**Hand-over after the visit to the grid maintenance contractor**

Their line crews carry tools, insulators and rope up to pylons on foot. They want a heavy-lift electric hexacopter drone that rides in the crew van and does the carrying. They and their sister companies would take 200 a year.

What they need:

- Payload 16 kg, fixed under the centre of gravity to their carrier plate: four M5 on 184 x 70 mm. Loads are up to 350 x 350 mm and 250 mm high, and are fitted while the machine stands on the ground.
- Payload supply by a four-pole GX16 socket: 44.4 V at 5 A, plus CAN.
- It must fly on the packs they already own and charge: two 6S, 22 Ah, 206 x 91 x 64 mm, 2.6 kg each, giving 44.4 V together.
- At least 8 minutes' hover at full payload, landing with a fifth of the charge left.
- Full thrust at least 1.7 times take-off weight, for gusts near the lines.
- Landing pads are 2.6 m across. Nothing may overhang.
- Packed for the van: 1,400 x 1,400 mm floor, 650 mm high, standing on its own feet.
- No more than 25 kg with packs and without payload.
- One person makes it ready without tools in 3 minutes. A single knock must not release anything that holds a rotor in place.
- A level landing at three times its weight does no damage.
- Light rain during a job must not stop it.

Cost: they compare us with hiring a helicopter by the day, but their purchasing limit is firm. We need to build it for about 6,500 euros, without packs and ground station. No money is set aside for large tooling.

---

**What has to be lifted, and on how much pad**

I start with the mass. The machine may weigh 25 kg and lifts 16. A budget for craft of this class gives 19.4 kg with packs, but my tally of the parts in aluminium is nearer 22.3 kg, so I size for 38.3 kg at take-off, or 376 N. Thrust of 1.7 times that is 639 N. Six rotors at 120 N give 720 N.

Six rotors can sit on six arms or in pairs on three. Three arms need only three folds. The largest blades that fit three arms on the 2.6 m pad, with 78 mm between discs, are about 1,165 mm across. Torque for the same thrust grows with diameter, so the hover torque of 2.3 N m would become 3.7 N m, and six larger motors work against the cost limit. Each folded blade would also reach past its fold and onto the body. With smaller paired blades, the lower rotor works in the upper one's wash and the hover time suffers. I take six arms.

Folding 28 inch blades are sold in balanced pairs and sweep 722 mm. With rotors 800 mm from the centre, neighbours are also 800 mm apart, which leaves 78 mm between discs. The span is 1,600 + 722 = 2,322 mm.

Hover needs 63 N a rotor, at about 2,900 rpm and 2.3 N m. That is 6 x 2.3 x 303 = 4.2 kW at the shafts, and with losses about 110 A from the packs. Payload and avionics add about 6 A. Four fifths of 22 Ah then lasts 9.1 minutes.

**Folding without touching the floor**

The arms break 392 mm from the centre, with their axes 410 mm above the floor. A straight downward fold fails: the hinge lies 25 mm below the axis and the tube runs 450 mm beyond the joint, so its end would hang 475 mm down. A level fold fits the van, but lift then does nothing to keep the joint shut. I slant the pin 45 degrees. The arm swings down and sideways, its end stays more than 50 mm off the floor, and the packed machine is about 1,220 mm across. Lift presses the butting faces together.

At full thrust the joint sees 120 N x 408 mm = 49 N m. The hinge pin and the faces carry it. A lever and two links clamp the joint for landing and handling. The links pull with 540 N, 55.5 mm from the hinge, which makes 30 N m. The arm outside the joint, about 1.6 kg, asks for some 11 N m about the slanted pin at 3 g. The links go 1.25 mm past dead centre, and their foot sits in a sliding anchor behind disc springs, so a set screw can take up wear. A sprung bolt in the lever snaps under a ledge, and a thumb must draw it back before the lever moves. A knock on the lever alone opens nothing.

A second spring stack presses the hinge's tongue with 1,200 N. This friction slows an arm that is let go.

**Tubes, plates and the ring**

Carbon tube and laminate would be lighter. The cost limit decides for aluminium, which one shop can saw, laser, mill and weld without moulds. The arm is 35 x 1.2 mm 7075 tube. Its weakest section is at the slot where the controller's leads come out: 33 N m there gives about 51 MPa, before the rise at the slot's edge. The root tubes are 35 x 2 mm 6061. At the mouth of the root block, 120 N x 545 mm = 65 N m over 1,619 mm³ gives 40 MPa, and the sections through the holes near by see about 44 MPa, before the rise at the holes' edges. Softened by welding, 6061 yields at about 105 MPa, but fatigue at the holes and welds isn't shown. It has to be worked out before release; if it fails, the root tubes need a thicker wall.

Six 18 mm tubes join the roots in a welded ring outside the shell. Four of them carry a leg at mid-length. Inside, milled blocks hold the roots between two 1.5 mm plates 44 mm apart, with side walls as shear webs. Lift puts the upper plate in compression, so I leave its middle whole and cut the plug openings round it.

The cross bolts are ground 4 mm shoulders in reamed holes. They set each rotor's roll, and the leads slide past no thread.

**Rotors**

The motors drive directly. A 90 x 15 mm stator wound for 115 rpm a volt gives 0.083 N m an ampere: 36 A at the rated 3 N m and 54 A at the 4.5 N m peak. Hover sits below the rating. Two 6001 bearings carry the shaft, and lift runs through them into a shoulder at the top of the base, so the circlip below only keeps them in.

At 4,000 rpm a blade pulls about 0.07 kg x 0.155 m x 419² = 1,900 N. Its root is held between two 7075 plates on a 6 mm shoulder screw, in double shear at up to 37 MPa. A wave washer gives friction to hold a blade where it is put; whether it is enough on a folded arm has to be tried.

**Under the belly**

The cradle's underside is 283 mm above the floor, and the legs leave about 410 mm between them at that height. The cradle is bent from 3 mm sheet and hangs on two rails in rubber grommets. The packs lie above it on a bent tray and slide out to the left, held by one strap. At 3 g a leg takes 38.3 x 9.81 x 3 / 4 = 282 N. Its foot is 58 mm outboard of its top, so the 18 x 1.5 mm tube sees 16.5 N m, or 56 MPa. The skids are the same tube and stand on foam sleeves centred 84 mm beyond the legs: 282 N x 84 mm = 24 N m, or 80 MPa.

**Power and leads**

Anti-spark plugs serve as the isolator. From them 8 AWG leads are bolted to a distribution board between the plates, which has a fused outlet for each arm. Each harness runs inside the tubes, on the hinge's side of the cross bolts. Folding draws 27 mm of it, which a loop between the plates gives back. Phase leads run outside from controller to motor, with a plug between.

**Processes at 200 a year**

Plates, cradle and tray are lasered, the last two then bent. Sockets, blocks, clamps and hubs are milled, and pins and motor bodies are turned. Shell and lid are vacuum-formed ABS, because an injection tool of that size has no budget. Vacuum forming asks for drafted sides and rounded edges, so the skirt leans 10 degrees and the edges have 10 and 12 mm radii.

**Order of assembly and service**

The ring and its leg sockets are welded to the roots in a jig, whose pins place the sockets, then the cross holes are reamed in that frame. Blocks, plates and walls follow, then the belly plate with its board, landing gear, folds, arms, motors, avionics, shell, propellers and packs. A motor comes off with four cap screws and a plug. The distribution board drops out on the belly plate, but only with the landing gear off. I accept that for a part that is seldom touched.

**Check against the brief**

- Payload 16 kg on four M5 at 184 x 70: met in layout, strength to be tested. The cradle may sway an estimated 2 to 4 mm a g sideways.
- Load space: met, 283 mm high and about 410 mm between the legs.
- Payload supply: met for the GX16 socket, 44.4 V and CAN. A steady 5 A would equal the rating of a 5 A fuse, and a fuse should carry only three quarters of that for long. 5 / 0.75 = 6.7 A, so the outlet needs a 7.5 A fuse; the model still has one of 5 A. The socket's contacts are rated at 5 A, so they are still to be tested at a steady 5 A, and at the 7.5 A that this fuse lets pass.
- Packs and 44.4 V: met for size and voltage, missed for the plugs. Their leads must carry our anti-spark plugs. We must supply these on an adapter lead for each pack, so that the packs still fit their chargers; which plug they have now, and whether it stands 116 A throughout the hover and 300 A for 10 seconds, has to be found out. If not, the packs must get our plugs and the chargers the adapter leads.
- Hover: 9.1 minutes by estimate, to be tested.
- Thrust: 720 / 376 = 1.9 by estimate, to be tested. It draws up to 6 x 49 A in the controllers and about 6 A for payload and avionics, 300 A in all. Our anti-spark plugs stand just that for 10 seconds, so their heating is to be tested too.
- Pad: met, 2,322 mm.
- Van: met, about 1,220 mm across and 565 mm high, on its skids.
- Mass: about 22.3 kg by tally, to be weighed.
- Ready in 3 minutes without tools: no tools needed if their carrier plate stays bolted on, which we have yet to ask them; time to be tested.
- One knock: met in layout. The catch holds against a knock on the lever, the dead centre against one on the catch's peg.
- Landing at 3 g: 56 MPa in the legs and 80 MPa in the skids, where the tube yields at about 240 MPa. The rails and the softened ring are still to be calculated, and the whole to be tested.
- Light rain: to be tested. The shell's rim drips clear of the lower plate, and the belly plate and arms have drains, but the arches round the arms stay open. If water gets in there, they need rubber collars.
- Cost: not costed, so the 6,500 euros stay open until all parts and work are priced. Aluminium, laser-cut plates, sawn tube, formed ABS and bought blades serve it.

Two weak spots remain. The motor's bell is closed on top, and the mount covers more than half of four of the base's eight vents, so its temperature in hover needs a long test. And with one rotor stopped, the other five can lift the machine but may not hold its attitude and heading, so I claim no safe landing from that. Crews would otherwise work beneath it, so the manual must keep everybody out from under it in flight. The flight controller must also be set to let the heading go, idle the opposite rotor and land level on the other four, at 376 / 4 = 94 N each. That takes 3.5 N m, above the rated 3, so the motors can do it only briefly. This setting isn't made yet. It has to be proven on a tether at full payload, and holds up the machine's release until then.

I have yet to bring the adapter leads and the 7.5 A fuse into the model that follows. They must be in before delivery.

design.py (build123d, millimetres) builds the pieces and their assembly, and ends with product, the parts list, where each made piece names the folder of its shop programs. Its other words: bodies: what moves as one, the first standing still; joins: how the copies of a body hold; joints: a tree, each at 0 in the pose drawn; stops: copies that meet at the end of a range; loops: pins that close a linkage; followers: pushed along until they touch; springs: their two ends; cables: drawn only; order: each copy with the way it comes from, and how far; show: about six seconds of the product at work; slings: cloth or cord fast to two bodies; carries: the load of its use; yearly: how many are made in a year; spec: the ratings, loads, sizes and flows of such a product; drives: what moves each axis; tools: tool points with their payload; balances: it walks, flies, swims or balances. Part 1 of 4:

FILE: design.py
"""Heavy-lift folding hexacopter: 1,600 mm wheelbase, 722 mm propellers, 16 kg payload."""
import math
from collections import defaultdict, namedtuple

from build123d import *

# Arm frame: x outward along the arm, y anticlockwise, z up from the arm's axis. Arm 0 points to +x.


def sin(angle):
    return math.sin(math.radians(angle))


def cos(angle):
    return math.cos(math.radians(angle))


def tan(angle):
    return math.tan(math.radians(angle))


def polar(radius, angle):
    return radius * cos(angle), radius * sin(angle)


def corners(x, y):
    return [(x, y), (-x, y), (-x, -y), (x, -y)]


LOW, HIGH = (Align.CENTER, Align.CENTER, Align.MIN), (Align.CENTER, Align.CENTER, Align.MAX)
UP, DOWN, BOTH = (0, 0, 1), (0, 0, -1), (1, -1)
CLEAR = {3: 3.4, 4: 4.5}  # clearance holes
SMA_D = 6.35  # 1/4-36 UNS
PITCH = {3: 0.5, 4: 0.7, 5: 0.8, 6: 1, SMA_D: 0.706, 10: 1.5, 16: 1}
LEAD_IN = 0.5
Bore = namedtuple("Bore", "at along d depth thread", defaults=[0])  # with a thread, d is its size and thread its length

# ---------------------------------------------------------------- axes
ARMS = range(6)
ARM_Z = 410  # arm axes above the floor
ROTOR_R = 800
FOLD_R, FOLD_SLANT, FOLD_RANGE = 392, 45, 90
PROP_ANGLES = [114, -3, 131, 35, 115, 84]
LID_RANGE = 120  # 19 past upright, so that the lid stays open on a slope and in a breeze

# ---------------------------------------------------------------- centre frame
TUBE_D, ROOT_WALL = 35, 2
TUBE_BORE = TUBE_D + 0.1
ROOT_R = 166  # inner end of root tubes and blocks
RING_A, ROD_D, ROD_WALL = 242, 18, 1.5  # the ring's apothem; the tube of ring, legs, rails and skids
RING_HALF = 126
SLEEVE_D, SLEEVE_FLATS = 41, 40  # block noses and fold sockets
CROSS_BOLT_D = 4  # a ground shoulder in reamed holes: each socket is clocked within 0.2 degrees, and the leads slide past no thread
BLOCK_L, BLOCK_W, PLATE_GAP, NOSE_L = 58, 48, 44, 31
BLOCK_SCREWS = [(x, side * 19) for x in (5, 53) for side in BOTH]
BLOCK_WINDOW, BLOCK_WINDOW_R = (38, 30), 6.5
NOSE_BOLT_R = 249
PLATE_T = 1.5
PLATE_TOP = PLATE_GAP / 2 + PLATE_T
LOWER_A, LOWER_CORNER, UPPER_A, UPPER_CORNER = 215, 232, 207, 229  # the shell's rim drips clear of the lower plate
WALL_A, WALL_L, TAB_W, TAB_X = 193, 160, 24, 50  # side walls
STANDOFFS = [polar(125, 30 + 60 * k) for k in ARMS]
ACCESS, ACCESS_Y, SIDE_ACCESS, SIDE_ACCESS_X = (124, 52), 84, (34, 50), 81  # openings in the upper plate
BELLY_D, BELLY_LAP, BELLY_TAB = 180, 6, 16  # the distribution board drops out through the lower plate on a plate of its own
BELLY_SCREWS = [at for k, at in enumerate(STANDOFFS) if k % 3 != 1]  # the four that a driver reaches past rails and tray
DRAIN_D, BELLY_DRAINS = 5, [(side * 87, 0) for side in BOTH]  # the bay drains between the packs
BRACKET_W, BRACKET_H, BRACKET_A, BRACKET_SCREW_A, BRACKET_SCREW_Y = 30, 15, 197, 202, 10

# ---------------------------------------------------------------- shell and lid
SKIN_T, SHELL_EDGE_R, LID_EDGE_R = 2, 10, 12
SKIRT_A, SKIRT_DRAFT = 217, 10
CREASE, FRONT_SLOPE, FRONT_L, DECK_SLOPE = (-210, 42), 46, 52, 11
SEAM = (CREASE[0] + FRONT_L * cos(FRONT_SLOPE), CREASE[1] + FRONT_L * sin(FRONT_SLOPE))
# A facet: a point on it, the heading in which it falls, and its slope. Each is mirrored to the left.
SKIRT = [((*polar(SKIRT_A, heading), 0), heading, 90 - SKIRT_DRAFT) for heading in (-90, -30, 30, 90)]
SHELL_FACETS = SKIRT + [((0, *CREASE), -90, FRONT_SLOPE), ((0, *SEAM), -90, DECK_SLOPE), ((108, *CREASE), -37, 68), ((242, 0, 24), 0, 55)]
LID_L, LID_BACK_SLOPE, LID_GAP = 312, 50, 2  # in the deck's frame; the rim squeezes the seal by a third
LID_SIDES = [((0, 0, 0), -90, FRONT_SLOPE - DECK_SLOPE), ((106, 0, 0), -35, 50), ((156, 74, 0), 5, 56), ((0, LID_L, 0), 90, LID_BACK_SLOPE)]
LID_CREST, LID_FALL = (0, 52, 36), 4
LID_FACETS = LID_SIDES + [(LID_CREST, 90, LID_FALL)]
ARCH_D, ARCH_Z, ARCH_R, ARCH_DEPTH = 57, -3, 236, 44
SHELL_SCREW_Z, SHELL_RIM = 32, 0.8 - PLATE_GAP / 2  # the trimmed rim stands clear of the lower plate
SEAL_T, SEAL_W, HATCH_INSET = 3, 9, 12  # closed-cell EPDM sponge, ASTM D1056 2A2, 50 kPa at a quarter: it pulls the latch taut with 70 N
TETHER_FOOT, TETHER_HEAD, TETHER_D, TETHER_PAD, TETHER_TURNS = (-75, -120), (-75, 24), 2, (22, 3), 9  # on the upper plate, and behind the lid's crest
HINGE_X, HINGE_W, HINGE_LEAF, HINGE_T, HINGE_R, HINGE_HOLES = 70, 30, 16, 1, 2.2, [(-9, 11), (9, 11)]
RIVET_HOLE = 3.1
LATCH_BELOW_SEAM, LATCH_HOOK = 6, 17
LATCH_PIVOT, BAIL_PIVOT, LATCH_HOLES, CATCH_HOLES = (0, 6.2), (-5, 4.6), [(-8, 0), (-22, 0)], [(7, -5), (7, 5)]

# ---------------------------------------------------------------- fold joint: x along the arm from the butting faces, hinge at +y, pins along z
SOCKET_L, SOCKET_FLOOR, CABLE_WAY = 62, 9, 27
CROSS_BOLT_X = 40
RIB_BLEND, LAND = 6.5, 21
HINGE_Y, LUG_R, TONGUE_R, FORK_HALF, TONGUE_HALF, FORK_GAP, FORK_ROOT = 25, 7, 6, 15, 7.5, 8.6, 15.5
PIN_D, BUSH_D, BUSH_L, BUSH_FLANGE = 6, 8, 8, 1
INNER_STEP, OUTER_STEP = 24, 36  # where the lugs' ribs end
EAR_HALF, EAR_Y, EAR_L, PINCH, PINCH_SEAT = 6, 28, 18, (53, 23.5), 7.5
SLIT_W, SLIT_SAW, SLIT_END = 1.5, 50, (44, 41)  # the last: the saw's centre where it stops
# The hinge is a friction brake: disc springs press the tongue between a sleeve and the far cheek with 1,200 N. Its 2.4 N m take up a let-go arm's fall before the heel, and keep it folded
FORK_PLAY, THRUST_D, THRUST_FLANGE_T, HINGE_SPRING = 0.2, 9, 1, (12.5, 6.2, 4.5)  # the last: outside, inside and fitted length; 5.1 free
LINK_FOOT, LEVER_PIVOT, LINK_HEAD = (-5, -31), (22, -30.3), (64, -26)  # the links' line lies 1.25 past dead centre
LINK_L = math.dist(LINK_FOOT, LINK_HEAD)
LEVER_HALF, LEVER_LUG_HALF, LEVER_EYE, LEVER_TAIL, LEVER_SLOT, LEVER_SLOT_R = 7, 4.5, 4.5, 78, 38, 3.5
LINK_T, LINK_EYE, LINK_W, LINK_Z, LINK_PIN_D = 2, 4.5, 6, 7.2, 4
# The links' foot pin sits in a sliding anchor behind disc springs. A set screw takes up all play and wear, and presses the springs by 0.5 when the lever is shut:
# the links then pull with 540 N (580 N at dead centre), which clamps the butting faces with 30 N m and holds the lever shut with 12 N at its tail
LOCK_SPRING, LOCK_SCREW = (8, 4.2, 5.1), (10, 8)  # outside, inside and fitted length, 5.6 free; thread and length
ANCHOR_D, ANCHOR_BACK, ANCHOR_FRONT, ANCHOR_GUIDE, ANCHOR_FLOAT = 8.45, 3.5, 4, (4, 4.5), 0.6  # lengths from the pin; the pin floats so far each way in its lug
FOOT_LUG_HALF, FOOT_LUG_END = 6.5, 13
# The safety catch: a sprung bolt in the lever snaps under a ledge of the lug, and a thumb draws it back by its peg
SAFETY_Y, SAFETY_D, SAFETY_TIP, SAFETY_PEG_X, SAFETY_END, SAFETY_TRAVEL, SAFETY_BEVEL = -29.8, 5, 31.5, 43.5, 47.5, 3, 45
SAFETY_PEG, SAFETY_SPRING, SAFETY_WIRE, SAFETY_FREE, SAFETY_COILS = (3, 10), (4.8, 9), 0.5, 12, 6  # diameters and lengths, as fitted
LEDGE_ROOT, LEDGE_END, LEDGE_Y = 29, 34, SAFETY_Y - SAFETY_D / 2 - 0.1
CLIP_GROOVE, CLIP_T = 3.2, 0.6

# ---------------------------------------------------------------- arm
ARM_WALL, ARM_END = 1.2, 842
ARM_START = FOLD_R + SOCKET_FLOOR
LEAD_SLOT_R, LEAD_SLOT = 528, (28, 16)
ARM_DRAIN_R = 824  # under the tube's closed end, for rain that enters by the leads' slot
SADDLE_W, SADDLE_R, SADDLE_FLAT, SADDLE_TOP, SADDLE_SCREW_ANGLE, SADDLE_PAD_Y = 10, 19.5, 22, 24, 30, 8
ESC_R, ESC_SIZE, ESC_FINS, ESC_FEET, ESC_EAR_T, ESC_SLOPE = 601, (88, 42, 18), 10, 48, 3, 20
PLUG_R, TIE_R = 706, 697
MAST_R, WHIP_R, COAX_HOLE = 300, 319, 6  # the hole passes a lead's plug
JACK_FOOT, JACK_FERRULE, JACK_HEX, JACK_NOSE = 6, (3, 6), (8, 2), 7  # an SMA bulkhead jack under each antenna
MOUNT_SIZE, MOUNT_TOP, MOUNT_T, CLAMP_X, CLAMP_W, CLAMP_GAP = (76, 54), 23, 4.5, 33, 10, 0.5
CAP_R, CAP_EAR, CAP_SCREW_Y = 20.5, 10, 22.5
PILOT_H, DOWEL_D, DOWEL_HOLE = 1.5, 4, 3.98

# ---------------------------------------------------------------- motor: z from its mounting face
MOTOR_D, MOTOR_H, RIM_H, BASE_FLOOR, BELL_GAP, BELL_WEB = 104, 36, 10, 2, 0.8, 2
STATOR_D, STATOR_BORE, STATOR_Z, STATOR_H, SLOTS, POLES = 90, 56, 12, 15, 36, 42
RING_D, HUB_D, HUB_TOP = 100, 60, 29
SHAFT_D, BEARING_D, BEARING_W, BEARING_Z, THROAT = 12, 28, 8, (5, 19.5), 24  # bearings 6001
BEARING_TOP = BEARING_Z[1] + BEARING_W
GROOVE_D, GROOVE_W = 29.4, 1.3  # circlip DIN 472 28
MOTOR_PCD, POCKET_Z, POCKET_W, POCKET_ARC = 42, 9, 10, 50
MOTOR_SCREWS = [polar(MOTOR_PCD / 2, 45 + 90 * k) for k in range(4)]
VENTS, VENT_D = [polar(40, 22.5 + 45 * k) for k in range(8)], 14
PHASE_WINDOW, PHASE_Z, PHASE_LINING = (16, 6), 5.6, 1  # a closed window in the fixed rim, lined with rubber, holds the phase leads 3.2 under the bell
SEAT_D, SEAT_Z, SPIGOT_D, SPIGOT_H = 30, 44, 14, 3
PROP_SCREWS = [polar(10, angle) for angle in (60, 120, 240, 300)]  # four M3 on a 20 circle
SHAFT_END = BEARING_Z[0] + 0.2  # short of the inner ring's face, so that the end screw clamps both inner rings and collars against the bell
SPACER_SIZE = (BEARING_D - 0.1, 23, BEARING_Z[1] - BEARING_Z[0] - BEARING_W)
COLLAR_SIZE = (16, SHAFT_D + 0.1, MOTOR_H - BELL_WEB - BEARING_TOP)  # as long as the spacer: one lies between the inner rings, one above them

# ---------------------------------------------------------------- propeller: z from its seat
HUB_SIZE, HUB_T, BRIDGE_W, PIVOT_R = (76, 28), 6.5, 18, 24
ROOT_T, ROOT_EYE, ROOT_BACK, WASHER_T = 6, 13, 12.5, 1
WAVE_GAP = 0.7  # a wave washer DIN 137 M6 under each root gives the friction, which the pivot's nut trims
HUB_H = HUB_T + WAVE_GAP + ROOT_T + 2 * WASHER_T
COVER_T, COVER_SLOT, COVER_SLOT_DEPTH, PIVOT_SEAT, PIVOT_SEAT_DEPTH = 6, (34, 6.5), 3, 11, 2.8
BLADE_BUSH = (10, PIN_D + 0.05, ROOT_T)  # moulded in; it spreads the 1,900 N that a blade pulls at top speed
# Blade stations: radius, leading and trailing edge across, their heights, thickness, thickness at the edges. The tip ends in a drooped winglet.
BLADE = [(42, 13, -13, 0, 0, 6, 6), (53, 17, -15, 0.5, -1, 5.5, 4.5), (67, 20, -21, 2, -4.5, 5, 2.2), (86, 21, -33, 3.5, -9, 4.6, 1.2),
         (110, 21, -43, 4.5, -13, 4.6, 1), (140, 21, -49, 5, -14, 4.6, 1), (175, 21, -46, 6, -11, 4.5, 1), (210, 21, -37, 7, -5.5, 4.2, 1),
         (245, 21, -29, 8, -1.5, 3.9, 1), (280, 21, -24, 9, 1.5, 3.6, 1), (308, 21, -21, 10, 3.5, 3.3, 1), (328, 21, -20, 10.5, 4.5, 3, 1),
         (340, 20, -19, 10.5, 4.5, 2.7, 1), (347, 14, -19, 9, 3.5, 2.4, 1), (352, 3, -19, 5, 1, 2, 1), (357, -5, -19, -1, -3.5, 1.7, 1),
         (361, -9, -18, -7, -8.5, 1.4, 1)]
AEROFOIL, UNDER_CAMBER = [(0, 0), (0.1, 0.7), (0.3, 1), (0.6, 0.75), (1, 0)], 0.01  # share of the chord, share of the rise; the underside is hollow by that share of the chord

# ---------------------------------------------------------------- landing gear
TEE_L, TEE_HALF, TEE_D, TEE_H, TEE_BORE = 36, 11, 23, 40, ROD_D + 0.1
TEE_RIB, TEE_BLEND, TEE_BOLT_Z, TEE_PINCH, TEE_SLIT = 6, 4.5, 28, (14.5, 35), (2, 20)
JIG_PIN = 3  # a pin of the welding jig sets each leg socket's place and roll on its ring tube; the hole vents the tube
LEG_X, LEG_Y = polar(RING_A, 30)
SKID_X, SKID_HALF, FOAM_D, FOAM_L, GRIP_FIT = 268, 270, 38, 130, 0.6
SKID_Z = FOAM_D / 2 - ARM_Z
KNEE_Z, LEG_SPLAY, LEG_BEND_R = -102, 14, 60
ANKLE_Z = KNEE_Z - (SKID_X - LEG_X) / tan(LEG_SPLAY)
RAIL_Z, RAIL_HALF = -64, LEG_X - TEE_HALF
TRAY_T, TRAY_Z, TRAY_HALF, TRAY_FLOOR, TRAY_RAMP, TRAY_LIP, TRAY_BEND_R, TRAY_BOLT_X = 1.5, -100, 106, 101.5, 75, 131, 2, 85
TRAY_SLOTS, TRAY_SLOT = [(x, side * y) for x in range(-84, 85, 21) for y in (30, 74) for side in BOTH], (36, 12)
CRUSH_SLEEVE, CRUSH_HOLE = (6, 3.2, 15), 6.2  # the tray's screws clamp the rail's lower wall through these
PACK_SIZE, PACK_Y, PAD_T = (206, 91, 64), 54, 1.5  # the packs slide straight out to the left, one on each side of the whip antenna
STOP_W, STOP_H, STOP_PAD_T, STOP_RELIEF = 80, 54, 2, 3  # the tray's padded end stop
STOP_X = PACK_SIZE[0] / 2 + STOP_PAD_T
STRAP_Z, STRAP_W, STRAP_T = 24, 25, 1.2  # one level strap draws both packs against stop and divider
ROOF_PAD = (100, 40, 9)  # foam under the belly plate keeps each pack down and off the screw heads
CRADLE_T, CRADLE_Z, CRADLE_W, CRADLE_BEND_R, CRADLE_WINDOW, CRADLE_WINDOW_R = 3, -124, 92, 4, (160, 60), 12  # the payload's mount hangs on the rails, under the tray
CRADLE_BEAM, CRADLE_CHAMFER, CRADLE_EAR_R, CRADLE_EYE, RAIL_GROMMET_LIP = (-120, -101), (26, 36), 17, 24, (28, 2)  # the ends' beams pass under the packs' way
CRADLE_HALF = TRAY_HALF + RAIL_GROMMET_LIP[1] + 0.1
CRADLE_FLANGE, CRADLE_FLANGE_R, CRADLE_TIP_R = 14, 20, 4  # the floor runs on along each beam, and stiffens it against the payload's side sway
CRADLE_BEND_HALF = LEG_Y + CRADLE_EAR_R - CRADLE_CHAMFER[0]
PAYLOAD_NUTS, CLINCH_HOLE = corners(92, 35), 6.4  # four M5 on 184 x 70, under the centre of gravity

# ---------------------------------------------------------------- electrics
BOARD_A, BOARD_T, BOARD_LIFT, BOARD_HOLE = 62, 2, 10, 3.2
BOARD_SCREWS = [polar(54, angle) for angle in (30, 150, 210, 330)]
BOARD_TOP = BOARD_LIFT + BOARD_T - PLATE_TOP
OUTLET_ANGLES, PIN_R, XT60_PIN_HOLE, XT30_PIN_HOLE = (270, 90), 54.3, 2.7, 1.9  # the XT30 outlets of avionics and payload
FEED_PADS, FEED_HOLE, LUG_ANGLE, LUG_T, LUG_L, LUG_BARREL = [(18, 11), (18, -11)], 6.4, 30, 1.1, 20, 7  # the main leads' ring lugs are bolted on plated pads
LUG_WASHER, LUG_SPRING = (12, 6.4, 1.6), (12, 6.4, 1.55)  # outside, inside and fitted height; a conical washer keeps each lug pressed as the board settles
PAYLOAD_SOCKET, PAYLOAD_SOCKET_D, PAYLOAD_SOCKET_BACK = (0, 160), 16, 7.5
INLET, INLET_CUTOUT, INLET_SCREW = (140, 72), (16.8, 31.8), 21
DAMPERS, DAMPER_H, DAMPER_NECK, DECK_SIZE = corners(48, 30), 14, 7, (112, 76)
FC_SIZE, FC_Z = (72, 48, 23), PLATE_TOP + DAMPER_H + PLATE_T
POWER_AT, POWER_SIZE, BUS_AT, BUS_SIZE = (-118, 0), (40, 60, 18), (118, 0), (44, 62, 16)
RADIO_AT, RADIO_SIZE, RTK_AT, RTK_SIZE = (0, 166), (72, 52, 26), (0, -164), (62, 44, 16)
PORT_Z, PORT_DEPTH, PLUG_STANDS, SIGNAL_PORT, POWER_PORT, COAX_PORT = 9, 4, 5, (7, 4.2), (14, 5), 3
Connector = namedtuple("Connector", "width height socket nose plug pins")  # the section, three lengths, and the pins' pitch
XT30, XT60, MR60, MAIN = Connector(10.2, 5.2, 10, 6, 13, 5), Connector(15.5, 8.2, 10.5, 7.7, 24, 7.2), Connector(19, 8.5, 18, 8, 18, 6), Connector(31, 16, 14, 11, 26, 15)

# ---------------------------------------------------------------- standard parts
BUTTON_HEAD, CAP_HEAD = {3: (5.7, 1.65, 2), 4: (7.6, 2.2, 2.5), 5: (9.5, 2.75, 3), 6: (10.5, 3.3, 4)}, {3: (5.5, 3, 2.5), 4: (7, 4, 3)}  # ISO 7380, ISO 4762: across, high, key
LOCK_NUT = {3: (5.5, 2.4, 4), 5: (8, 4.7, 6.2), 6: (10, 5.2, 7)}  # ISO 10511: across flats, thread, height
Shoulder = namedtuple("Shoulder", "thread neck tail head high key")  # ISO 7379; the tail includes the neck
SHOULDERS = {CROSS_BOLT_D: Shoulder(3, 1.5, 7, 7, 3, 2), PIN_D: Shoulder(5, 2.4, 9.5, 10, 4.5, 3)}
HINGE_SHOULDER, PIVOT_SHOULDER = 35, 16
STANDOFF_THREAD, INLET_FLANGE = 10, 2.5


# ================================================================ features
def sink(bores):
    """Holes in the part that is being built. A thread stands at its major diameter, the tapping hole runs on."""
    for at, along, d, depth, thread in bores:
        with Locations(Plane(at, z_dir=along)):
            Cylinder(d / 2, thread or depth, align=LOW, mode=Mode.SUBTRACT)
            if 0 < thread < depth:
                Cylinder((d - PITCH[d]) / 2, depth, align=LOW, mode=Mode.SUBTRACT)


def lead_in(at, along, d):
    """The chamfer at the mouth of a bore."""
    with Locations(Plane(at, z_dir=along)):
        Cone(d / 2 + LEAD_IN, d / 2 - LEAD_IN, 2 * LEAD_IN, align=LOW, mode=Mode.SUBTRACT)


def across(at, along, d, width):
    """A hole right through a section of that width, whose middle is at."""
    return Bore(tuple(Vector(at) - Vector(along) * (width / 2)), along, d, width)


def blend(sketch, radius, where):
    fillet([v for v in sketch.vertices() if where(v.X, v.Y)], radius)


def turned(profile):
    """A body of revolution about z, from (radius, z) corners."""
    with BuildPart() as body:
        with BuildSketch(Plane.XZ):
            Polygon(*profile, align=None)
        revolve(axis=Axis.Z)
    return body.part


def ring(outside, inside, height):
    with BuildPart() as body:
        with BuildSketch():
            Circle(outside / 2)
            Circle(inside / 2, mode=Mode.SUBTRACT)
        extrude(amount=height)
    return body.part


def tube(d, wall, start, end, bores):
    """A length of round tube along x."""
    with BuildPart() as body:
        with BuildSketch(Plane.YZ.offset(start)):
            Circle(d / 2)
            Circle(d / 2 - wall, mode=Mode.SUBTRACT)
        extrude(amount=end - start)
        sink(bores)
    return body.part


def bent_up(start, wall, height, thickness, radius):
    """The section of a sheet that runs from start along y = 0, its top, and is bent up square with its inside at x = wall."""
    with BuildSketch() as section:
        Polygon((start, -thickness), (wall + thickness, -thickness), (wall + thickness, height), (wall, height), (wall, 0), (start, 0), align=None)
        for corner, r in (((wall + thickness, -thickness), radius + thickness), ((wall, 0), radius)):
            blend(section, r, lambda x, y: math.dist((x, y), corner) < 0.01)
    return section.sketch


def sleeve_section(hinge_rib=None, lever_rib=None):
    """The round sleeve with two flats for its cross bolt. A rib is (half width, reach) toward +y or -y."""
    with BuildSketch() as section:
        Circle(SLEEVE_D / 2)
        Rectangle(SLEEVE_D + 2, SLEEVE_FLATS, mode=Mode.INTERSECT)
        for side, rib in zip(BOTH, (hinge_rib, lever_rib)):
            if rib:
                with Locations((side * rib[1] / 2, 0)):
                    Rectangle(rib[1], 2 * rib[0])
                blend(section, RIB_BLEND, lambda y, z: 0 < side * y < SLEEVE_D / 2 and abs(abs(z) - rib[0]) < 0.01)
    return section.sketch


# ================================================================ centre frame
FOLD_PIN_WAY = (0, sin(FOLD_SLANT), cos(FOLD_SLANT))
ROOT_L = FOLD_R - SOCKET_FLOOR - ROOT_R
ROOT_FITS = [across((NOSE_BOLT_R - ROOT_R, 0, 0), DOWN, CROSS_BOLT_D, TUBE_D), across((FOLD_R - CROSS_BOLT_X - ROOT_R, 0, 0), FOLD_PIN_WAY, CROSS_BOLT_D, TUBE_D)]  # reamed after welding
ROOT_BORES = [Bore((WHIP_R - ROOT_R, 0, -TUBE_D / 2), UP, COAX_HOLE, 5)]  # takes an antenna jack's ferrule, or drains the tube
MAST_BORES = ROOT_BORES + [Bore((MAST_R - ROOT_R, 0, TUBE_D / 2), DOWN, COAX_HOLE, 5)]


def make_root_tube():
    return tube(TUBE_D, ROOT_WALL, 0, ROOT_L, ROOT_FITS + ROOT_BORES)


def make_mast_root_tube():
    return tube(TUBE_D, ROOT_WALL, 0, ROOT_L, ROOT_FITS + MAST_BORES)


RING_NOTCHES = [across((side * RING_A * tan(30), 0, 0), (side * sin(30), cos(30), 0), TUBE_BORE, 3 * ROD_D) for side in BOTH]
RING_JIG_HOLE = Bore((0, -ROD_D / 2, 0), (0, 1, 0), JIG_PIN, 2 * ROD_WALL)


def make_ring_tube():
    """One side of the ring, notched at both ends to sit on the root tubes."""
    with BuildPart() as side:
        add(tube(ROD_D, ROD_WALL, -RING_HALF, RING_HALF, [RING_JIG_HOLE]))
        sink(RING_NOTCHES)
    return side.part


BLOCK_TAPS = {side: [Bore((x, y, side * PLATE_GAP / 2), (0, 0, -side), 4, 12.5, 10.5) for x, y in BLOCK_SCREWS] for side in BOTH}
NOSE_BORE = across((NOSE_BOLT_R - ROOT_R, 0, 0), DOWN, CROSS_BOLT_D, SLEEVE_FLATS)


def make_root_block():
    """A windowed cage between the plates; its round nose carries the root tube out through the shell."""
    with BuildPart() as block:
        Box(BLOCK_L, BLOCK_W, PLATE_GAP, align=(Align.MIN, Align.CENTER, Align.CENTER))
        extrude(Plane.YZ.offset(BLOCK_L) * sleeve_section(), NOSE_L)
        for plane in (Plane.XY, Plane.XZ):
            with BuildSketch(plane):
                with Locations((BLOCK_L / 2, 0)):
                    RectangleRounded(*BLOCK_WINDOW, BLOCK_WINDOW_R)
            extrude(amount=BLOCK_W, both=True, mode=Mode.SUBTRACT)
        sink([Bore((0, 0, 0), (1, 0, 0), TUBE_BORE, BLOCK_L + NOSE_L), NOSE_BORE, *BLOCK_TAPS[1], *BLOCK_TAPS[-1]])
        lead_in((BLOCK_L + NOSE_L, 0, 0), (-1, 0, 0), TUBE_BORE)
    return block.part


def plate_outline(apothem, corner):
    """A hexagon with clipped corners, the holes of blocks and standoffs, and the side walls' slots."""
    with BuildSketch() as flat:
        RegularPolygon(apothem, 6, major_radius=False)
        RegularPolygon(corner, 6, major_radius=False, rotation=30, mode=Mode.INTERSECT)
        fillet(flat.vertices(), 8)
        with PolarLocations(ROOT_R, 6):
            with Locations(*BLOCK_SCREWS):
                Circle(CLEAR[4] / 2, mode=Mode.SUBTRACT)
        with PolarLocations(WALL_A, 6, 30):
            with Locations((0, TAB_X), (0, -TAB_X)):
                Rectangle(PLATE_T + 0.2, TAB_W + 0.3, mode=Mode.SUBTRACT)
        with Locations(*STANDOFFS):
            Circle(CLEAR[3] / 2, mode=Mode.SUBTRACT)
    return flat.sketch


def make_lower_plate():
    with BuildPart() as plate:
        with BuildSketch():
            add(plate_outline(LOWER_A, LOWER_CORNER))
            Circle(BELLY_D / 2, mode=Mode.SUBTRACT)
            with Locations(PAYLOAD_SOCKET):
                Circle(PAYLOAD_SOCKET_D / 2 + 0.1, mode=Mode.SUBTRACT)
            with Locations(INLET, (INLET[0], -INLET[1])):  # the packs' panel sockets
                RectangleRounded(*INLET_CUTOUT, 0.8, mode=Mode.SUBTRACT)
                with Locations((0, INLET_SCREW), (0, -INLET_SCREW)):
                    Circle(CLEAR[3] / 2, mode=Mode.SUBTRACT)
        extrude(amount=PLATE_T)
    return plate.part


def make_belly_plate():
    """Carries the distribution board, and hangs on four of the standoffs' screws."""
    with BuildPart() as plate:
        with BuildSketch() as flat:
            Circle(BELLY_D / 2 + BELLY_LAP)
            for at in BELLY_SCREWS[:2]:
                SlotCenterPoint((0, 0), at, BELLY_TAB)
            blend(flat, 10, lambda x, y: abs(math.hypot(x, y) - BELLY_D / 2 - BELLY_LAP) < 0.01 and abs(y) > 1)
            with Locations(*BELLY_SCREWS, *BOARD_SCREWS):
                Circle(CLEAR[3] / 2, mode=Mode.SUBTRACT)
            with Locations(*BELLY_DRAINS):
                Circle(DRAIN_D / 2, mode=Mode.SUBTRACT)
        extrude(amount=PLATE_T)
    return plate.part


def make_upper_plate():
    """Lift puts it in compression, so its middle stays whole."""
    with BuildPart() as plate:
        with BuildSketch():
            add(plate_outline(UPPER_A, UPPER_CORNER))
            with Locations((0, ACCESS_Y), (0, -ACCESS_Y)):
                RectangleRounded(*ACCESS, 16, mode=Mode.SUBTRACT)
            with Locations((SIDE_ACCESS_X, 0), (-SIDE_ACCESS_X, 0)):
                RectangleRounded(*SIDE_ACCESS, 10, mode=Mode.SUBTRACT)
            with Locations(TETHER_FOOT):
                Circle(CLEAR[3] / 2, mode=Mode.SUBTRACT)
            with Locations(*[Location(polar(160, angle), angle) for angle in (30, 150, 210, 330)]):
                RectangleRounded(44, 100, 16, mode=Mode.SUBTRACT)
            with Locations(*DAMPERS):
                Circle(DAMPER_NECK / 2, mode=Mode.SUBTRACT)
            with PolarLocations(BRACKET_SCREW_A, 6, 30):
                with Locations((0, BRACKET_SCREW_Y), (0, -BRACKET_SCREW_Y)):
                    Circle(CLEAR[3] / 2, mode=Mode.SUBTRACT)
        extrude(amount=PLATE_T)
    return plate.part


def make_side_wall():
    """A shear web, held by its tabs in both plates."""
    with BuildPart() as wall:
        with BuildSketch():
            Rectangle(WALL_L, PLATE_GAP)
            with Locations((TAB_X, 0), (-TAB_X, 0)):
                Rectangle(TAB_W, 2 * PLATE_TOP)
            with GridLocations(TAB_X, 1, 3, 1):
                SlotOverall(42, 28, mode=Mode.SUBTRACT)
        extrude(amount=PLATE_T)
    return wall.part


def skirt_inside(z):
    return SKIRT_A - z * tan(SKIRT_DRAFT) - SKIN_T / cos(SKIRT_DRAFT)


SKIRT_INWARD = (-cos(SKIRT_DRAFT), 0, -sin(SKIRT_DRAFT))
BRACKET_SECTION = [(0, 0), (skirt_inside(PLATE_TOP) - BRACKET_A, 0), (skirt_inside(PLATE_TOP + BRACKET_H) - BRACKET_A, BRACKET_H), (0, BRACKET_H)]
BRACKET_TAPS = [Bore((BRACKET_SCREW_A - BRACKET_A, side * BRACKET_SCREW_Y, 0), UP, 3, BRACKET_H, BRACKET_H) for side in BOTH]
BRACKET_SKIN_TAP = Bore((skirt_inside(SHELL_SCREW_Z) - BRACKET_A, 0, SHELL_SCREW_Z - PLATE_TOP), SKIRT_INWARD, 3, 13, 13)


def make_shell_bracket():
    with BuildPart() as bracket:
        with BuildSketch(Plane.XZ):
            Polygon(*BRACKET_SECTION, align=None)
        extrude(amount=BRACKET_W / 2, both=True)
        sink([*BRACKET_TAPS, BRACKET_SKIN_TAP])
    return bracket.part


def make_controller_deck():
    with BuildPart() as deck:
        with BuildSketch():
            RectangleRounded(*DECK_SIZE, 8)
            RectangleRounded(48, 26, 6, mode=Mode.SUBTRACT)
            with Locations(*DAMPERS):
                Circle(DAMPER_NECK / 2, mode=Mode.SUBTRACT)
        extrude(amount=PLATE_T)
    return deck.part


# ================================================================ shell and lid
DECK = Location((0, *SEAM), (DECK_SLOPE, 0, 0))  # the lid's frame, in the shell's
LATCH = Location((0, *SEAM), (FRONT_SLOPE, 0, 0)) * Location((0, -LATCH_BELOW_SEAM, 0), (0, 0, 90))
CATCH = LATCH * Pos(LATCH_HOOK, 0, 0)
HINGE_Y_DECK = LID_L + HINGE_R * tan(LID_BACK_SLOPE / 2) + 0.05  # with room for the lid's paint
HINGES = [DECK * Pos(side * HINGE_X, HINGE_Y_DECK, HINGE_R) for side in BOTH]
LEAF_TURN = Rot(-LID_BACK_SLOPE, 0, 0)
SHELL_RIVETS = [LATCH * Pos(x, y, 0) for x, y in LATCH_HOLES] + [at * Pos(x, y, -HINGE_R) for at in HINGES for x, y in HINGE_HOLES]
LID_RIVETS = [CATCH * Pos(x, y, 0) for x, y in CATCH_HOLES] + [at * LEAF_TURN * Pos(x, -y, -HINGE_R) for at in HINGES for x, y in HINGE_HOLES]
SHELL_SCREWS = [Rot(0, 0, 30 + 60 * k) * Location((skirt_inside(SHELL_SCREW_Z), 0, SHELL_SCREW_Z), (0, 90 - SKIRT_DRAFT, 0)) * Pos(0, 0, SKIN_T) for k in ARMS]


def way(place, direction=UP):
    """A direction of a placed frame, in its parent's."""
    return tuple(round(v, 6) for v in (place * Pos(*direction)).position - place.position)


def spot(place, point=(0, 0, 0)):
    return tuple(round(v, 4) for v in (place * Pos(*point)).position)


SHELL_BORES = [Bore(spot(at), way(at, DOWN), d, 2 * SKIN_T) for places, d in ((SHELL_RIVETS, RIVET_HOLE), (SHELL_SCREWS, CLEAR[3])) for at in places]
ARCHES = [across((*polar(ARCH_R, 60 * k), ARCH_Z), (*polar(-1, 60 * k), 0), ARCH_D, ARCH_DEPTH) for k in ARMS]  # one over each arm root, open at the rim
LID_BORES = [Bore(spot(DECK.inverse() * at), way(DECK.inverse() * at, DOWN), RIVET_HOLE, 2 * SKIN_T) for at in LID_RIVETS]


def facet_planes(facets):
    for (x, y, z), heading, slope in facets:
        for side in (1,) if abs(heading) == 90 else BOTH:
            yield Plane((side * x, y, z), z_dir=(side * cos(heading) * sin(slope), sin(heading) * sin(slope), cos(slope)))


def dome(facets, edge_r, rim_z, inset=0):
    """The solid under a set of facets, down to its rim, with all edges rounded; inset gives the room inside."""
    with BuildPart() as body:
        with Locations((0, 0, rim_z - 2 * edge_r)):
            Box(900, 900, 300, align=LOW)
        for plane in facet_planes(facets):
            split(bisect_by=plane.offset(-edge_r), keep=Keep.BOTTOM)
        offset(amount=edge_r - inset, kind=Kind.ARC)
        split(bisect_by=Plane.XY.offset(rim_z), keep=Keep.TOP)
    return body.part


def lid_plan(inset):
    """The outline of the lid's rim, set in."""
    with BuildSketch() as plan:
        Rectangle(900, 900)
        for (x, y, _), heading, slope in LID_SIDES:
            back = inset + LID_GAP / tan(slope)
            for side in (1,) if abs(heading) == 90 else BOTH:
                split(bisect_by=Plane((side * x, y, 0), z_dir=(side * cos(heading), sin(heading), 0)).offset(-back), keep=Keep.BOTTOM)
        fillet(plan.vertices(), max(LID_EDGE_R - inset, 8))
    return plan.sketch


def make_shell():
    with BuildPart() as shell:
        add(dome(SHELL_FACETS, SHELL_EDGE_R, SHELL_RIM))
        add(dome(SHELL_FACETS, SHELL_EDGE_R, SHELL_RIM - 1, SKIN_T), mode=Mode.SUBTRACT)
        extrude(DECK * lid_plan(HATCH_INSET), 2 * SKIN_T, both=True, mode=Mode.SUBTRACT)  # the hatch
        sink(ARCHES + SHELL_BORES)
    return shell.part


def make_lid():
    with BuildPart() as lid:
        add(dome(LID_FACETS, LID_EDGE_R, LID_GAP))
        add(dome(LID_FACETS, LID_EDGE_R, LID_GAP - 1, SKIN_T), mode=Mode.SUBTRACT)
        sink(LID_BORES)
    return lid.part


def make_lid_seal():
    with BuildPart() as seal:
        with BuildSketch():
            add(lid_plan(0))
            add(lid_plan(SEAL_W), mode=Mode.SUBTRACT)
        extrude(amount=SEAL_T)
    return seal.part


# ================================================================ fold joint
HEEL_Y = HINGE_Y + LUG_R


def socket_bores(side):
    """Cross bolt and pinch screw of the socket on that side of the butting faces."""
    x, y = side * PINCH[0], PINCH[1]
    return {"cross": across((side * CROSS_BOLT_X, 0, 0), DOWN, CROSS_BOLT_D, SLEEVE_FLATS), "seat": Bore((x, y, SLEEVE_D / 2), DOWN, PINCH_SEAT, SLEEVE_D / 2 - EAR_HALF),
            "clear": Bore((x, y, EAR_HALF), DOWN, CLEAR[4], EAR_HALF), "tap": Bore((x, y, 0), DOWN, 4, 2 * EAR_HALF, 2 * EAR_HALF)}


def socket_body(side, step, lug_section, plan):
    """Sleeve, ribs, tube bore and pinch clamp, which both sockets share; plan is their outline seen along the pins."""
    with BuildPart() as socket:
        extrude(Plane.YZ.offset(side * step) * sleeve_section((EAR_HALF, EAR_Y)), SOCKET_L - step, dir=(side, 0, 0))
        extrude(Plane.YZ.offset(side * step) * lug_section, step + FOOT_LUG_END, dir=(-side, 0, 0))
        extrude(plan, SLEEVE_D, both=True, mode=Mode.INTERSECT)
        mouth, inward = (side * SOCKET_L, 0, 0), (-side, 0, 0)
        sink([Bore(mouth, inward, TUBE_BORE, SOCKET_L - SOCKET_FLOOR), Bore(mouth, inward, CABLE_WAY, SOCKET_L), *socket_bores(side).values()])
        lead_in(mouth, inward, TUBE_BORE)
        lead_in((0, 0, 0), (side, 0, 0), CABLE_WAY)
        with BuildSketch():
            SlotCenterPoint((side * SOCKET_L, SLIT_END[1]), (side * SLIT_END[0], SLIT_END[1]), SLIT_SAW)
        extrude(amount=SLIT_W / 2, both=True, mode=Mode.SUBTRACT)
    return socket.part


ANCHOR_BORE = Bore((FOOT_LUG_END, LINK_FOOT[1], 0), (-1, 0, 0), LOCK_SCREW[0], FOOT_LUG_END - LINK_FOOT[0] + ANCHOR_BACK + ANCHOR_FLOAT + 0.2, 11.5)
FOOT_HOLE = across((*LINK_FOOT, 0), DOWN, LINK_PIN_D + 2 * ANCHOR_FLOAT, 2 * LEVER_HALF)


def make_inner_socket():
    """On the root tube: the hinge's fork, and the lug that holds the links' anchor, springs and set screw."""
    ear, outside, inside = EAR_L - SOCKET_L, LINK_FOOT[1] - FOOT_LUG_HALF, LINK_FOOT[1] + FOOT_LUG_HALF
    with BuildSketch() as plan:
        Polygon((-SOCKET_L, -LAND), (-INNER_STEP + 2, -LAND), (-11, outside), (FOOT_LUG_END, outside), (FOOT_LUG_END, inside), (0, inside), (0, HINGE_Y - LUG_R), (LUG_R, HINGE_Y - LUG_R), (LUG_R, HEEL_Y),
                (-9, HEEL_Y), (-INNER_STEP + 2, LAND), (ear + 8, LAND), (ear, EAR_Y), (-SOCKET_L, EAR_Y), align=None)
        blend(plan, 4.5, lambda x, y: x > -SOCKET_L and abs(abs(y) - LAND) < 0.01 or y == outside and x < 0)
        blend(plan, LUG_R, lambda x, y: x == LUG_R and y > HINGE_Y)
        blend(plan, 2.5, lambda x, y: x == LUG_R and y < HINGE_Y - 1)
    with BuildPart() as socket:
        add(socket_body(-1, INNER_STEP, sleeve_section((FORK_HALF, HEEL_Y + 1), (LEVER_HALF, 1 - outside)), plan.sketch))
        with BuildSketch(Plane.YZ.offset(-LUG_R)):  # the fork's gap; its back wall stops the fold
            with Locations((FORK_ROOT, FORK_PLAY / 2)):
                RectangleRounded(30, 2 * FORK_GAP, 2.2, align=(Align.MIN, Align.CENTER))
        extrude(amount=3 * LUG_R, mode=Mode.SUBTRACT)
        sink([Bore((0, HINGE_Y, 0), DOWN, PIN_D, FORK_HALF), Bore((0, HINGE_Y, 0), UP, THRUST_D, FORK_HALF), ANCHOR_BORE, FOOT_HOLE])
    return socket.part


THRUST_SLEEVE = (THRUST_D - 0.03, PIN_D, FORK_HALF + FORK_PLAY - TONGUE_HALF - BUSH_FLANGE)


def make_thrust_sleeve():
    """Slides in the fork's cheek, carries the hinge pin, and presses on the bush's flange; its own flange's underside is z = 0."""
    outside, inside, length = THRUST_SLEEVE
    r, bore, flange = outside / 2, inside / 2, HINGE_SPRING[0] / 2
    return turned([(bore, -length), (r - 0.3, -length), (r, 0.3 - length), (r, 0), (flange, 0), (flange, THRUST_FLANGE_T), (bore, THRUST_FLANGE_T)])


ANCHOR_HOLE = across((0, 0, 0), (0, 1, 0), LINK_PIN_D, ANCHOR_D)


def make_link_anchor():
    """A plug round the links' foot pin, with a spigot that guides the disc springs."""
    r, (guide_d, guide_l) = ANCHOR_D / 2, ANCHOR_GUIDE
    with BuildPart() as anchor:
        add(turned([(0, -ANCHOR_BACK), (r, -ANCHOR_BACK), (r, ANCHOR_FRONT), (guide_d / 2, ANCHOR_FRONT), (guide_d / 2, ANCHOR_FRONT + guide_l - LEAD_IN), (guide_d / 2 - LEAD_IN, ANCHOR_FRONT + guide_l),
                    (0, ANCHOR_FRONT + guide_l)]))
        sink([ANCHOR_HOLE])
    return anchor.part


BUSH_MOUTHS = [Bore((0, HINGE_Y, side * TONGUE_HALF), (0, 0, -side), BUSH_D, BUSH_FLANGE) for side in BOTH]  # chamfered for the flanges' bends


def make_outer_socket():
    """On the arm tube: the hinge's tongue with its heel, and the lever's lug with the safety catch's ledge; a bevel at the butting face clears the open lever's peg."""
    ear, (x, y) = SOCKET_L - EAR_L, LEVER_PIVOT
    with BuildSketch() as plan:
        Polygon((0, 2 - LAND), (8, -LAND), (FOOT_LUG_END + 1, -LAND), (x - 4, y - LEVER_EYE), (LEDGE_END - 1, y - LEVER_EYE), (LEDGE_END, LEDGE_Y), (LEDGE_ROOT, LEDGE_Y), (LEDGE_ROOT, -LAND), (SOCKET_L, -LAND), (SOCKET_L, EAR_Y),
                (ear + 2, EAR_Y), (ear - 4, LAND), (26, LAND), (13, HEEL_Y), (-TONGUE_R, HEEL_Y), (-TONGUE_R, HINGE_Y - TONGUE_R), (0, HINGE_Y - TONGUE_R), align=None)
        blend(plan, 4.5, lambda u, v: 0 < u < ear and abs(abs(v) - LAND) < 0.01 or u < x and v < y)
        blend(plan, 2.2, lambda u, v: math.dist((u, v), (LEDGE_ROOT, LEDGE_Y)) < 0.01)
        blend(plan, TONGUE_R, lambda u, v: u == -TONGUE_R and v > HINGE_Y)
        blend(plan, 1.5, lambda u, v: u == -TONGUE_R and v < HINGE_Y - 1)
    with BuildPart() as socket:
        add(socket_body(1, OUTER_STEP, sleeve_section((TONGUE_HALF, HEEL_Y + 1), (LEVER_LUG_HALF, 1 + LEVER_EYE - y)), plan.sketch))
        with BuildSketch(Plane.YZ.offset(LUG_R + 0.5)):  # room for the fork
            with Locations((FORK_ROOT + 15, TONGUE_HALF + 10), (FORK_ROOT + 15, -TONGUE_HALF - 10)):
                RectangleRounded(30, 20, 2.2)
        extrude(amount=-3 * LUG_R, mode=Mode.SUBTRACT)
        sink([across((0, HINGE_Y, 0), DOWN, BUSH_D, SLEEVE_D), across((x, y, 0), DOWN, DOWEL_HOLE, SLEEVE_D)])
        for at, along, *_ in BUSH_MOUTHS:
            lead_in(at, along, BUSH_D + BUSH_FLANGE)
    return socket.part


LEVER_GAP = 2 * LEVER_LUG_HALF + 0.2
LEVER_BORES = [across((*at, 0), DOWN, LINK_PIN_D + 0.1, 2 * LEVER_HALF) for at in (LEVER_PIVOT, LINK_HEAD)]
SAFETY_BORE = Bore((SAFETY_END + SAFETY_SPRING[1], SAFETY_Y, 0), (-1, 0, 0), SAFETY_D + 0.1, SAFETY_END + SAFETY_SPRING[1] - SAFETY_TIP)
PEG_SLOT = (SAFETY_TRAVEL + SAFETY_PEG[0], SAFETY_PEG[0] + 0.1)


def make_fold_lever():
    """Forked over its lug and bored for the safety catch; a pad lands on the socket just past dead centre; the tail leaves room for a fingertip."""
    (ax, ay), (bx, by), pad = LEVER_PIVOT, LINK_HEAD, -SLEEVE_D / 2
    with BuildPart() as lever:
        with BuildSketch() as side:
            Polygon((ax - LEVER_EYE, ay - LEVER_EYE), (bx - 9, ay - LEVER_EYE), (bx + 5, by - 4.5), (LEVER_TAIL, by - 4.5), (LEVER_TAIL, by - 1), (bx + 7, by), (bx + 3, pad), (bx - 9, pad),
                    (bx - 15, ay + LEVER_EYE), (ax - LEVER_EYE, ay + LEVER_EYE), align=None)
            blend(side, 4, lambda x, y: x < ax)
            blend(side, 1.5, lambda x, y: x == LEVER_TAIL)
            blend(side, 10, lambda x, y: x in (bx - 9, bx + 5) and y < by - 1)
            blend(side, 3.5, lambda x, y: bx - 16 < x < bx + 8 and y > by - 0.5)
        extrude(amount=LEVER_HALF, both=True)
        with BuildSketch(Plane.XZ):
            with Locations((LEVER_SLOT, 0)):
                RectangleRounded(40, LEVER_GAP, LEVER_SLOT_R, align=(Align.MAX, Align.CENTER))
        extrude(amount=50, mode=Mode.SUBTRACT)
        with BuildSketch(Plane.XZ.offset(-SAFETY_Y)):  # its ends stop the catch's peg
            with Locations((SAFETY_PEG_X + SAFETY_TRAVEL / 2, 0)):
                SlotOverall(*PEG_SLOT)
        extrude(amount=2 * LEVER_EYE, mode=Mode.SUBTRACT)
        sink([*LEVER_BORES, SAFETY_BORE])
    return lever.part


SAFETY_NOSE = SAFETY_TIP - SAFETY_PEG_X + SAFETY_D / 2 * tan(SAFETY_BEVEL)  # where the bevel crosses the bolt's axis
PEG_HOLE = across((0, 0, 0), (0, 1, 0), SAFETY_PEG[0] - 0.02, SAFETY_D)


def make_safety_bolt():
    """Along x from its peg; the ledge pushes it back by its bevel as the lever shuts."""
    with BuildPart() as catch:
        with BuildSketch(Plane.YZ.offset(SAFETY_TIP - SAFETY_PEG_X - 1)):
            Circle(SAFETY_D / 2)
        extrude(amount=SAFETY_END - SAFETY_TIP + 1)
        split(bisect_by=Plane((SAFETY_NOSE, 0, 0), z_dir=(cos(SAFETY_BEVEL), -sin(SAFETY_BEVEL), 0)), keep=Keep.TOP)
        sink([PEG_HOLE])
    return catch.part


def make_safety_spring():
    outside, length = SAFETY_SPRING
    return ring(outside, outside - 2 * SAFETY_WIRE, length)


LINK_BORES = [Bore((x, 0, LINK_T), DOWN, d, LINK_T) for x, d in ((0, LINK_PIN_D + 0.1), (LINK_L, LINK_PIN_D))]  # it turns on the foot pin, and grips the head pin


def make_fold_link():
    with BuildPart() as link:
        with BuildSketch() as flat:
            Rectangle(LINK_L, LINK_W, align=(Align.MIN, Align.CENTER))
            with Locations((0, 0), (LINK_L, 0)):
                Circle(LINK_EYE)
            blend(flat, 6, lambda x, y: abs(abs(y) - LINK_W / 2) < 0.01)
        extrude(amount=LINK_T)
        sink(LINK_BORES)
    return link.part


LINK_GRIP = 2 * (LINK_Z + LINK_T)
LINK_PIN_R, LINK_PIN_HEAD, LINK_PIN_L, LINK_PIN_TIP = LINK_PIN_D / 2 + 0.01, (7, 1.5), LINK_GRIP + 2.1, 0.4
LINK_PIN_GROOVE = (LINK_GRIP + 0.1, LINK_GRIP + 0.15 + CLIP_T)  # for an E-clip DIN 6799 3.2


def make_link_pin():
    (head_d, head_h), (near, far), r = LINK_PIN_HEAD, LINK_PIN_GROOVE, LINK_PIN_R
    return turned([(0, head_h), (head_d / 2, head_h), (head_d / 2, 0), (r, 0), (r, -near), (CLIP_GROOVE / 2, -near), (CLIP_GROOVE / 2, -far), (r, -far),
                   (r, LINK_PIN_TIP - LINK_PIN_L), (r - LINK_PIN_TIP, -LINK_PIN_L), (0, -LINK_PIN_L)])


# ================================================================ arm
ARM_BORES = [across((FOLD_R + CROSS_BOLT_X - ARM_START, 0, 0), FOLD_PIN_WAY, CROSS_BOLT_D, TUBE_D), Bore((ROTOR_R - CLAMP_X - ARM_START, 0, TUBE_D / 2), DOWN, DOWEL_D + 0.05, 5)]
ARM_DRAIN = Bore((ARM_DRAIN_R - ARM_START, 0, -TUBE_D / 2), UP, DRAIN_D, 5)

def make_arm_tube():
    with BuildPart() as arm:
        add(tube(TUBE_D, ARM_WALL, 0, ARM_END - ARM_START, [*ARM_BORES, ARM_DRAIN]))
        with BuildSketch():  # the controller's leads come out here
            with Locations((LEAD_SLOT_R - ARM_START, 0)):
                SlotOverall(*LEAD_SLOT)
        extrude(amount=TUBE_D, mode=Mode.SUBTRACT)
    return arm.part


SADDLE_SCREWS = [Rot(side * (90 - SADDLE_SCREW_ANGLE), 0, 0) * Pos(0, 0, SADDLE_FLAT) for side in BOTH]
SADDLE_TAPS = [Bore(spot(at), way(at, DOWN), 3, 6, 6) for at in SADDLE_SCREWS] + [Bore((0, y, SADDLE_TOP), DOWN, d, 11, 11) for y, d in ((SADDLE_PAD_Y, 3), (-SADDLE_PAD_Y, 3), (0, SMA_D))]


def make_saddle():
    """A ring that two screws hold on a tube; its pad takes the foot of a controller or mast, or an antenna's jack."""
    with BuildPart() as saddle:
        with BuildSketch(Plane.YZ):
            RegularPolygon(SADDLE_FLAT, 3, major_radius=False, rotation=90)
            Polygon(polar(SADDLE_R, -10), (SADDLE_R + 5, SADDLE_TOP), (-SADDLE_R - 5, SADDLE_TOP), polar(SADDLE_R, 190), align=None, mode=Mode.INTERSECT)
            Circle(SADDLE_R)
        extrude(amount=SADDLE_W / 2, both=True)
        sink([across((0, 0, 0), (1, 0, 0), TUBE_BORE, SADDLE_W), *SADDLE_TAPS])
        lead_in((SADDLE_W / 2, 0, 0), (-1, 0, 0), TUBE_BORE)
    return saddle.part


MOUNT_UNDER = MOUNT_TOP - MOUNT_T
MOUNT_TAPS = [Bore((x, y, CLAMP_GAP), UP, 4, 15, 12.5) for x, y in corners(CLAMP_X, CAP_SCREW_Y)]
MOUNT_HOLES = [Bore((x, y, MOUNT_UNDER), UP, CLEAR[4], MOUNT_T) for x, y in MOTOR_SCREWS]
MOUNT_DOWEL = Bore((-CLAMP_X, 0, MOUNT_TOP), DOWN, DOWEL_HOLE, 8)
MOUNT_EYE = 18


def make_motor_mount():
    """A plate on two half saddles; a pilot centres the motor and a dowel keeps it level on the tube."""
    with BuildPart() as mount:
        with BuildSketch(Plane.XY.offset(CLAMP_GAP)):
            RectangleRounded(*MOUNT_SIZE, 3)
        extrude(amount=MOUNT_TOP - CLAMP_GAP)
        Box(2 * CLAMP_X - CLAMP_W, MOUNT_SIZE[1], MOUNT_UNDER, align=LOW, mode=Mode.SUBTRACT)
        with Locations((0, 0, MOUNT_TOP)):
            Cylinder(BEARING_D / 2 - 0.025, PILOT_H, align=LOW)
        sink([across((0, 0, 0), (1, 0, 0), TUBE_D, MOUNT_SIZE[0]), Bore((0, 0, MOUNT_UNDER), UP, MOUNT_EYE, 10), MOUNT_DOWEL, *MOUNT_TAPS, *MOUNT_HOLES])
    return mount.part


CAP_HOLES = [Bore((0, side * CAP_SCREW_Y, -CAP_EAR), UP, CLEAR[4], CAP_EAR) for side in BOTH]


def make_mount_cap():
    with BuildPart() as cap:
        with BuildSketch(Plane.YZ):
            Circle(CAP_R)
            Rectangle(MOUNT_SIZE[1], 2 * CAP_EAR)
            with Locations((0, -CLAMP_GAP)):
                Rectangle(2 * MOUNT_SIZE[1], 2 * CAP_R, align=(Align.CENTER, Align.MIN), mode=Mode.SUBTRACT)
            Circle(TUBE_D / 2, mode=Mode.SUBTRACT)
        extrude(amount=CLAMP_W / 2, both=True)
        fillet([e for e in cap.edges().filter_by(Axis.X) if abs(e.center().Z + CAP_EAR) < 0.01 and abs(e.center().Y) < CAP_R], 2)
        sink(CAP_HOLES)
    return cap.part


# ================================================================ motor
BASE_TAPS = [Bore((x, y, 0), UP, 4, POCKET_Z, POCKET_Z) for x, y in MOTOR_SCREWS]
BASE_CHAMFER, RIM_T, STATOR_SEAT = 1.5, 2, STATOR_BORE - 0.05
PHASE_FACE = Plane((-MOTOR_D / 2 - 1, 0, PHASE_Z), x_dir=(0, 1, 0), z_dir=(1, 0, 0))


def make_motor_base():
    bore, rim, seat = BEARING_D / 2, MOTOR_D / 2, STATOR_SEAT / 2
    with BuildPart() as base:
        add(turned([(bore + LEAD_IN, 0), (rim - BASE_CHAMFER, 0), (rim, BASE_CHAMFER), (rim, RIM_H), (rim - RIM_T, RIM_H), (rim - RIM_T, BASE_FLOOR), (HUB_D / 2, BASE_FLOOR),
                    (HUB_D / 2, STATOR_Z), (seat, STATOR_Z), (seat, HUB_TOP - LEAD_IN), (seat - LEAD_IN, HUB_TOP), (THROAT / 2, HUB_TOP), (THROAT / 2, BEARING_TOP), (bore, BEARING_TOP),
                    (bore, BEARING_Z[0]), (GROOVE_D / 2, BEARING_Z[0]), (GROOVE_D / 2, BEARING_Z[0] - GROOVE_W), (bore, BEARING_Z[0] - GROOVE_W), (bore, LEAD_IN)]))
        with BuildSketch(Plane.XY.offset(POCKET_Z)):  # pockets between the spokes
            for k in range(4):
                SlotArc(Edge.make_three_point_arc(
                    *[polar(MOTOR_PCD / 2, 45 + 90 * k + turn) for turn in (-POCKET_ARC / 2, 0, POCKET_ARC / 2)]), POCKET_W)
        extrude(amount=HUB_TOP, mode=Mode.SUBTRACT)
        with BuildSketch(PHASE_FACE):  # the phase leads come in here
            SlotOverall(*PHASE_WINDOW)
        extrude(amount=3 * RIM_T, mode=Mode.SUBTRACT)
        sink([*BASE_TAPS, *[Bore((x, y, 0), UP, VENT_D, BASE_FLOOR) for x, y in VENTS]])
    return base.part


BELL_TAPS = [Bore((x, y, SEAT_Z), DOWN, 3, SEAT_Z - MOTOR_H + BELL_WEB, SEAT_Z - MOTOR_H + BELL_WEB) for x, y in PROP_SCREWS]
BELL_Z, RING_SEAT, RING_TOP, BELL_ROOM, BELL_EDGE = RIM_H + BELL_GAP, RING_D + 0.05, STATOR_Z + STATOR_H + 0.5, 97, 1


def make_motor_bell():
    """A closed cup: the magnet ring is bonded against a shoulder, and the propeller sits on the boss. With ring and shaft it is balanced to G2.5, by epoxy putty under its ceiling and between the magnets."""
    rim, seat, ceiling = MOTOR_D / 2, RING_SEAT / 2, MOTOR_H - BELL_WEB
    with BuildPart() as bell:
        add(turned([(SHAFT_D / 2, ceiling), (BELL_ROOM / 2, ceiling), (BELL_ROOM / 2, RING_TOP), (seat, RING_TOP), (seat, BELL_Z + LEAD_IN), (seat + LEAD_IN, BELL_Z), (rim, BELL_Z),
                    (rim, MOTOR_H - BELL_EDGE), (rim - BELL_EDGE, MOTOR_H), (SEAT_D / 2, MOTOR_H), (SEAT_D / 2, SEAT_Z), (SHAFT_D / 2, SEAT_Z)]))
        lead_in((0, 0, SEAT_Z), DOWN, SHAFT_D)
        sink(BELL_TAPS)
    return bell.part


SHAFT_TAP, SHAFT_PRESS, SHAFT_HEAD = Bore((0, 0, SHAFT_END), UP, 5, 15, 12), SHAFT_D + 0.04, SPIGOT_D - 0.04


def make_motor_shaft():
    """Pressed into the bell up to its head, which also centres the propeller."""
    r, tight, head, top = SHAFT_D / 2, SHAFT_PRESS / 2, SHAFT_HEAD / 2, SEAT_Z + SPIGOT_H
    with BuildPart() as shaft:
        add(turned([(0, SHAFT_END), (r - LEAD_IN, SHAFT_END), (r, SHAFT_END + LEAD_IN), (r, MOTOR_H - BELL_WEB), (tight, MOTOR_H - BELL_WEB + LEAD_IN), (tight, SEAT_Z), (head, SEAT_Z),
                    (head, top), (0, top)]))
        sink([SHAFT_TAP])
    return shaft.part


def make_bearing_spacer():
    return ring(*SPACER_SIZE)


def make_shaft_collar():
    return ring(*COLLAR_SIZE)


# ================================================================ propeller
def make_propeller_hub():
    with BuildPart() as hub:
        with BuildSketch():
            SlotOverall(*HUB_SIZE)
        extrude(amount=HUB_T)
        Box(BRIDGE_W, HUB_SIZE[1], HUB_H, align=LOW)
        sink([Bore((0, 0, 0), UP, SPIGOT_D, HUB_H), *[Bore((x, y, 0), UP, CLEAR[3], HUB_H) for x, y in PROP_SCREWS], *[Bore((side * PIVOT_R, 0, 0), UP, PIN_D, HUB_T) for side in BOTH]])
        lead_in((0, 0, 0), UP, SPIGOT_D)
    return hub.part
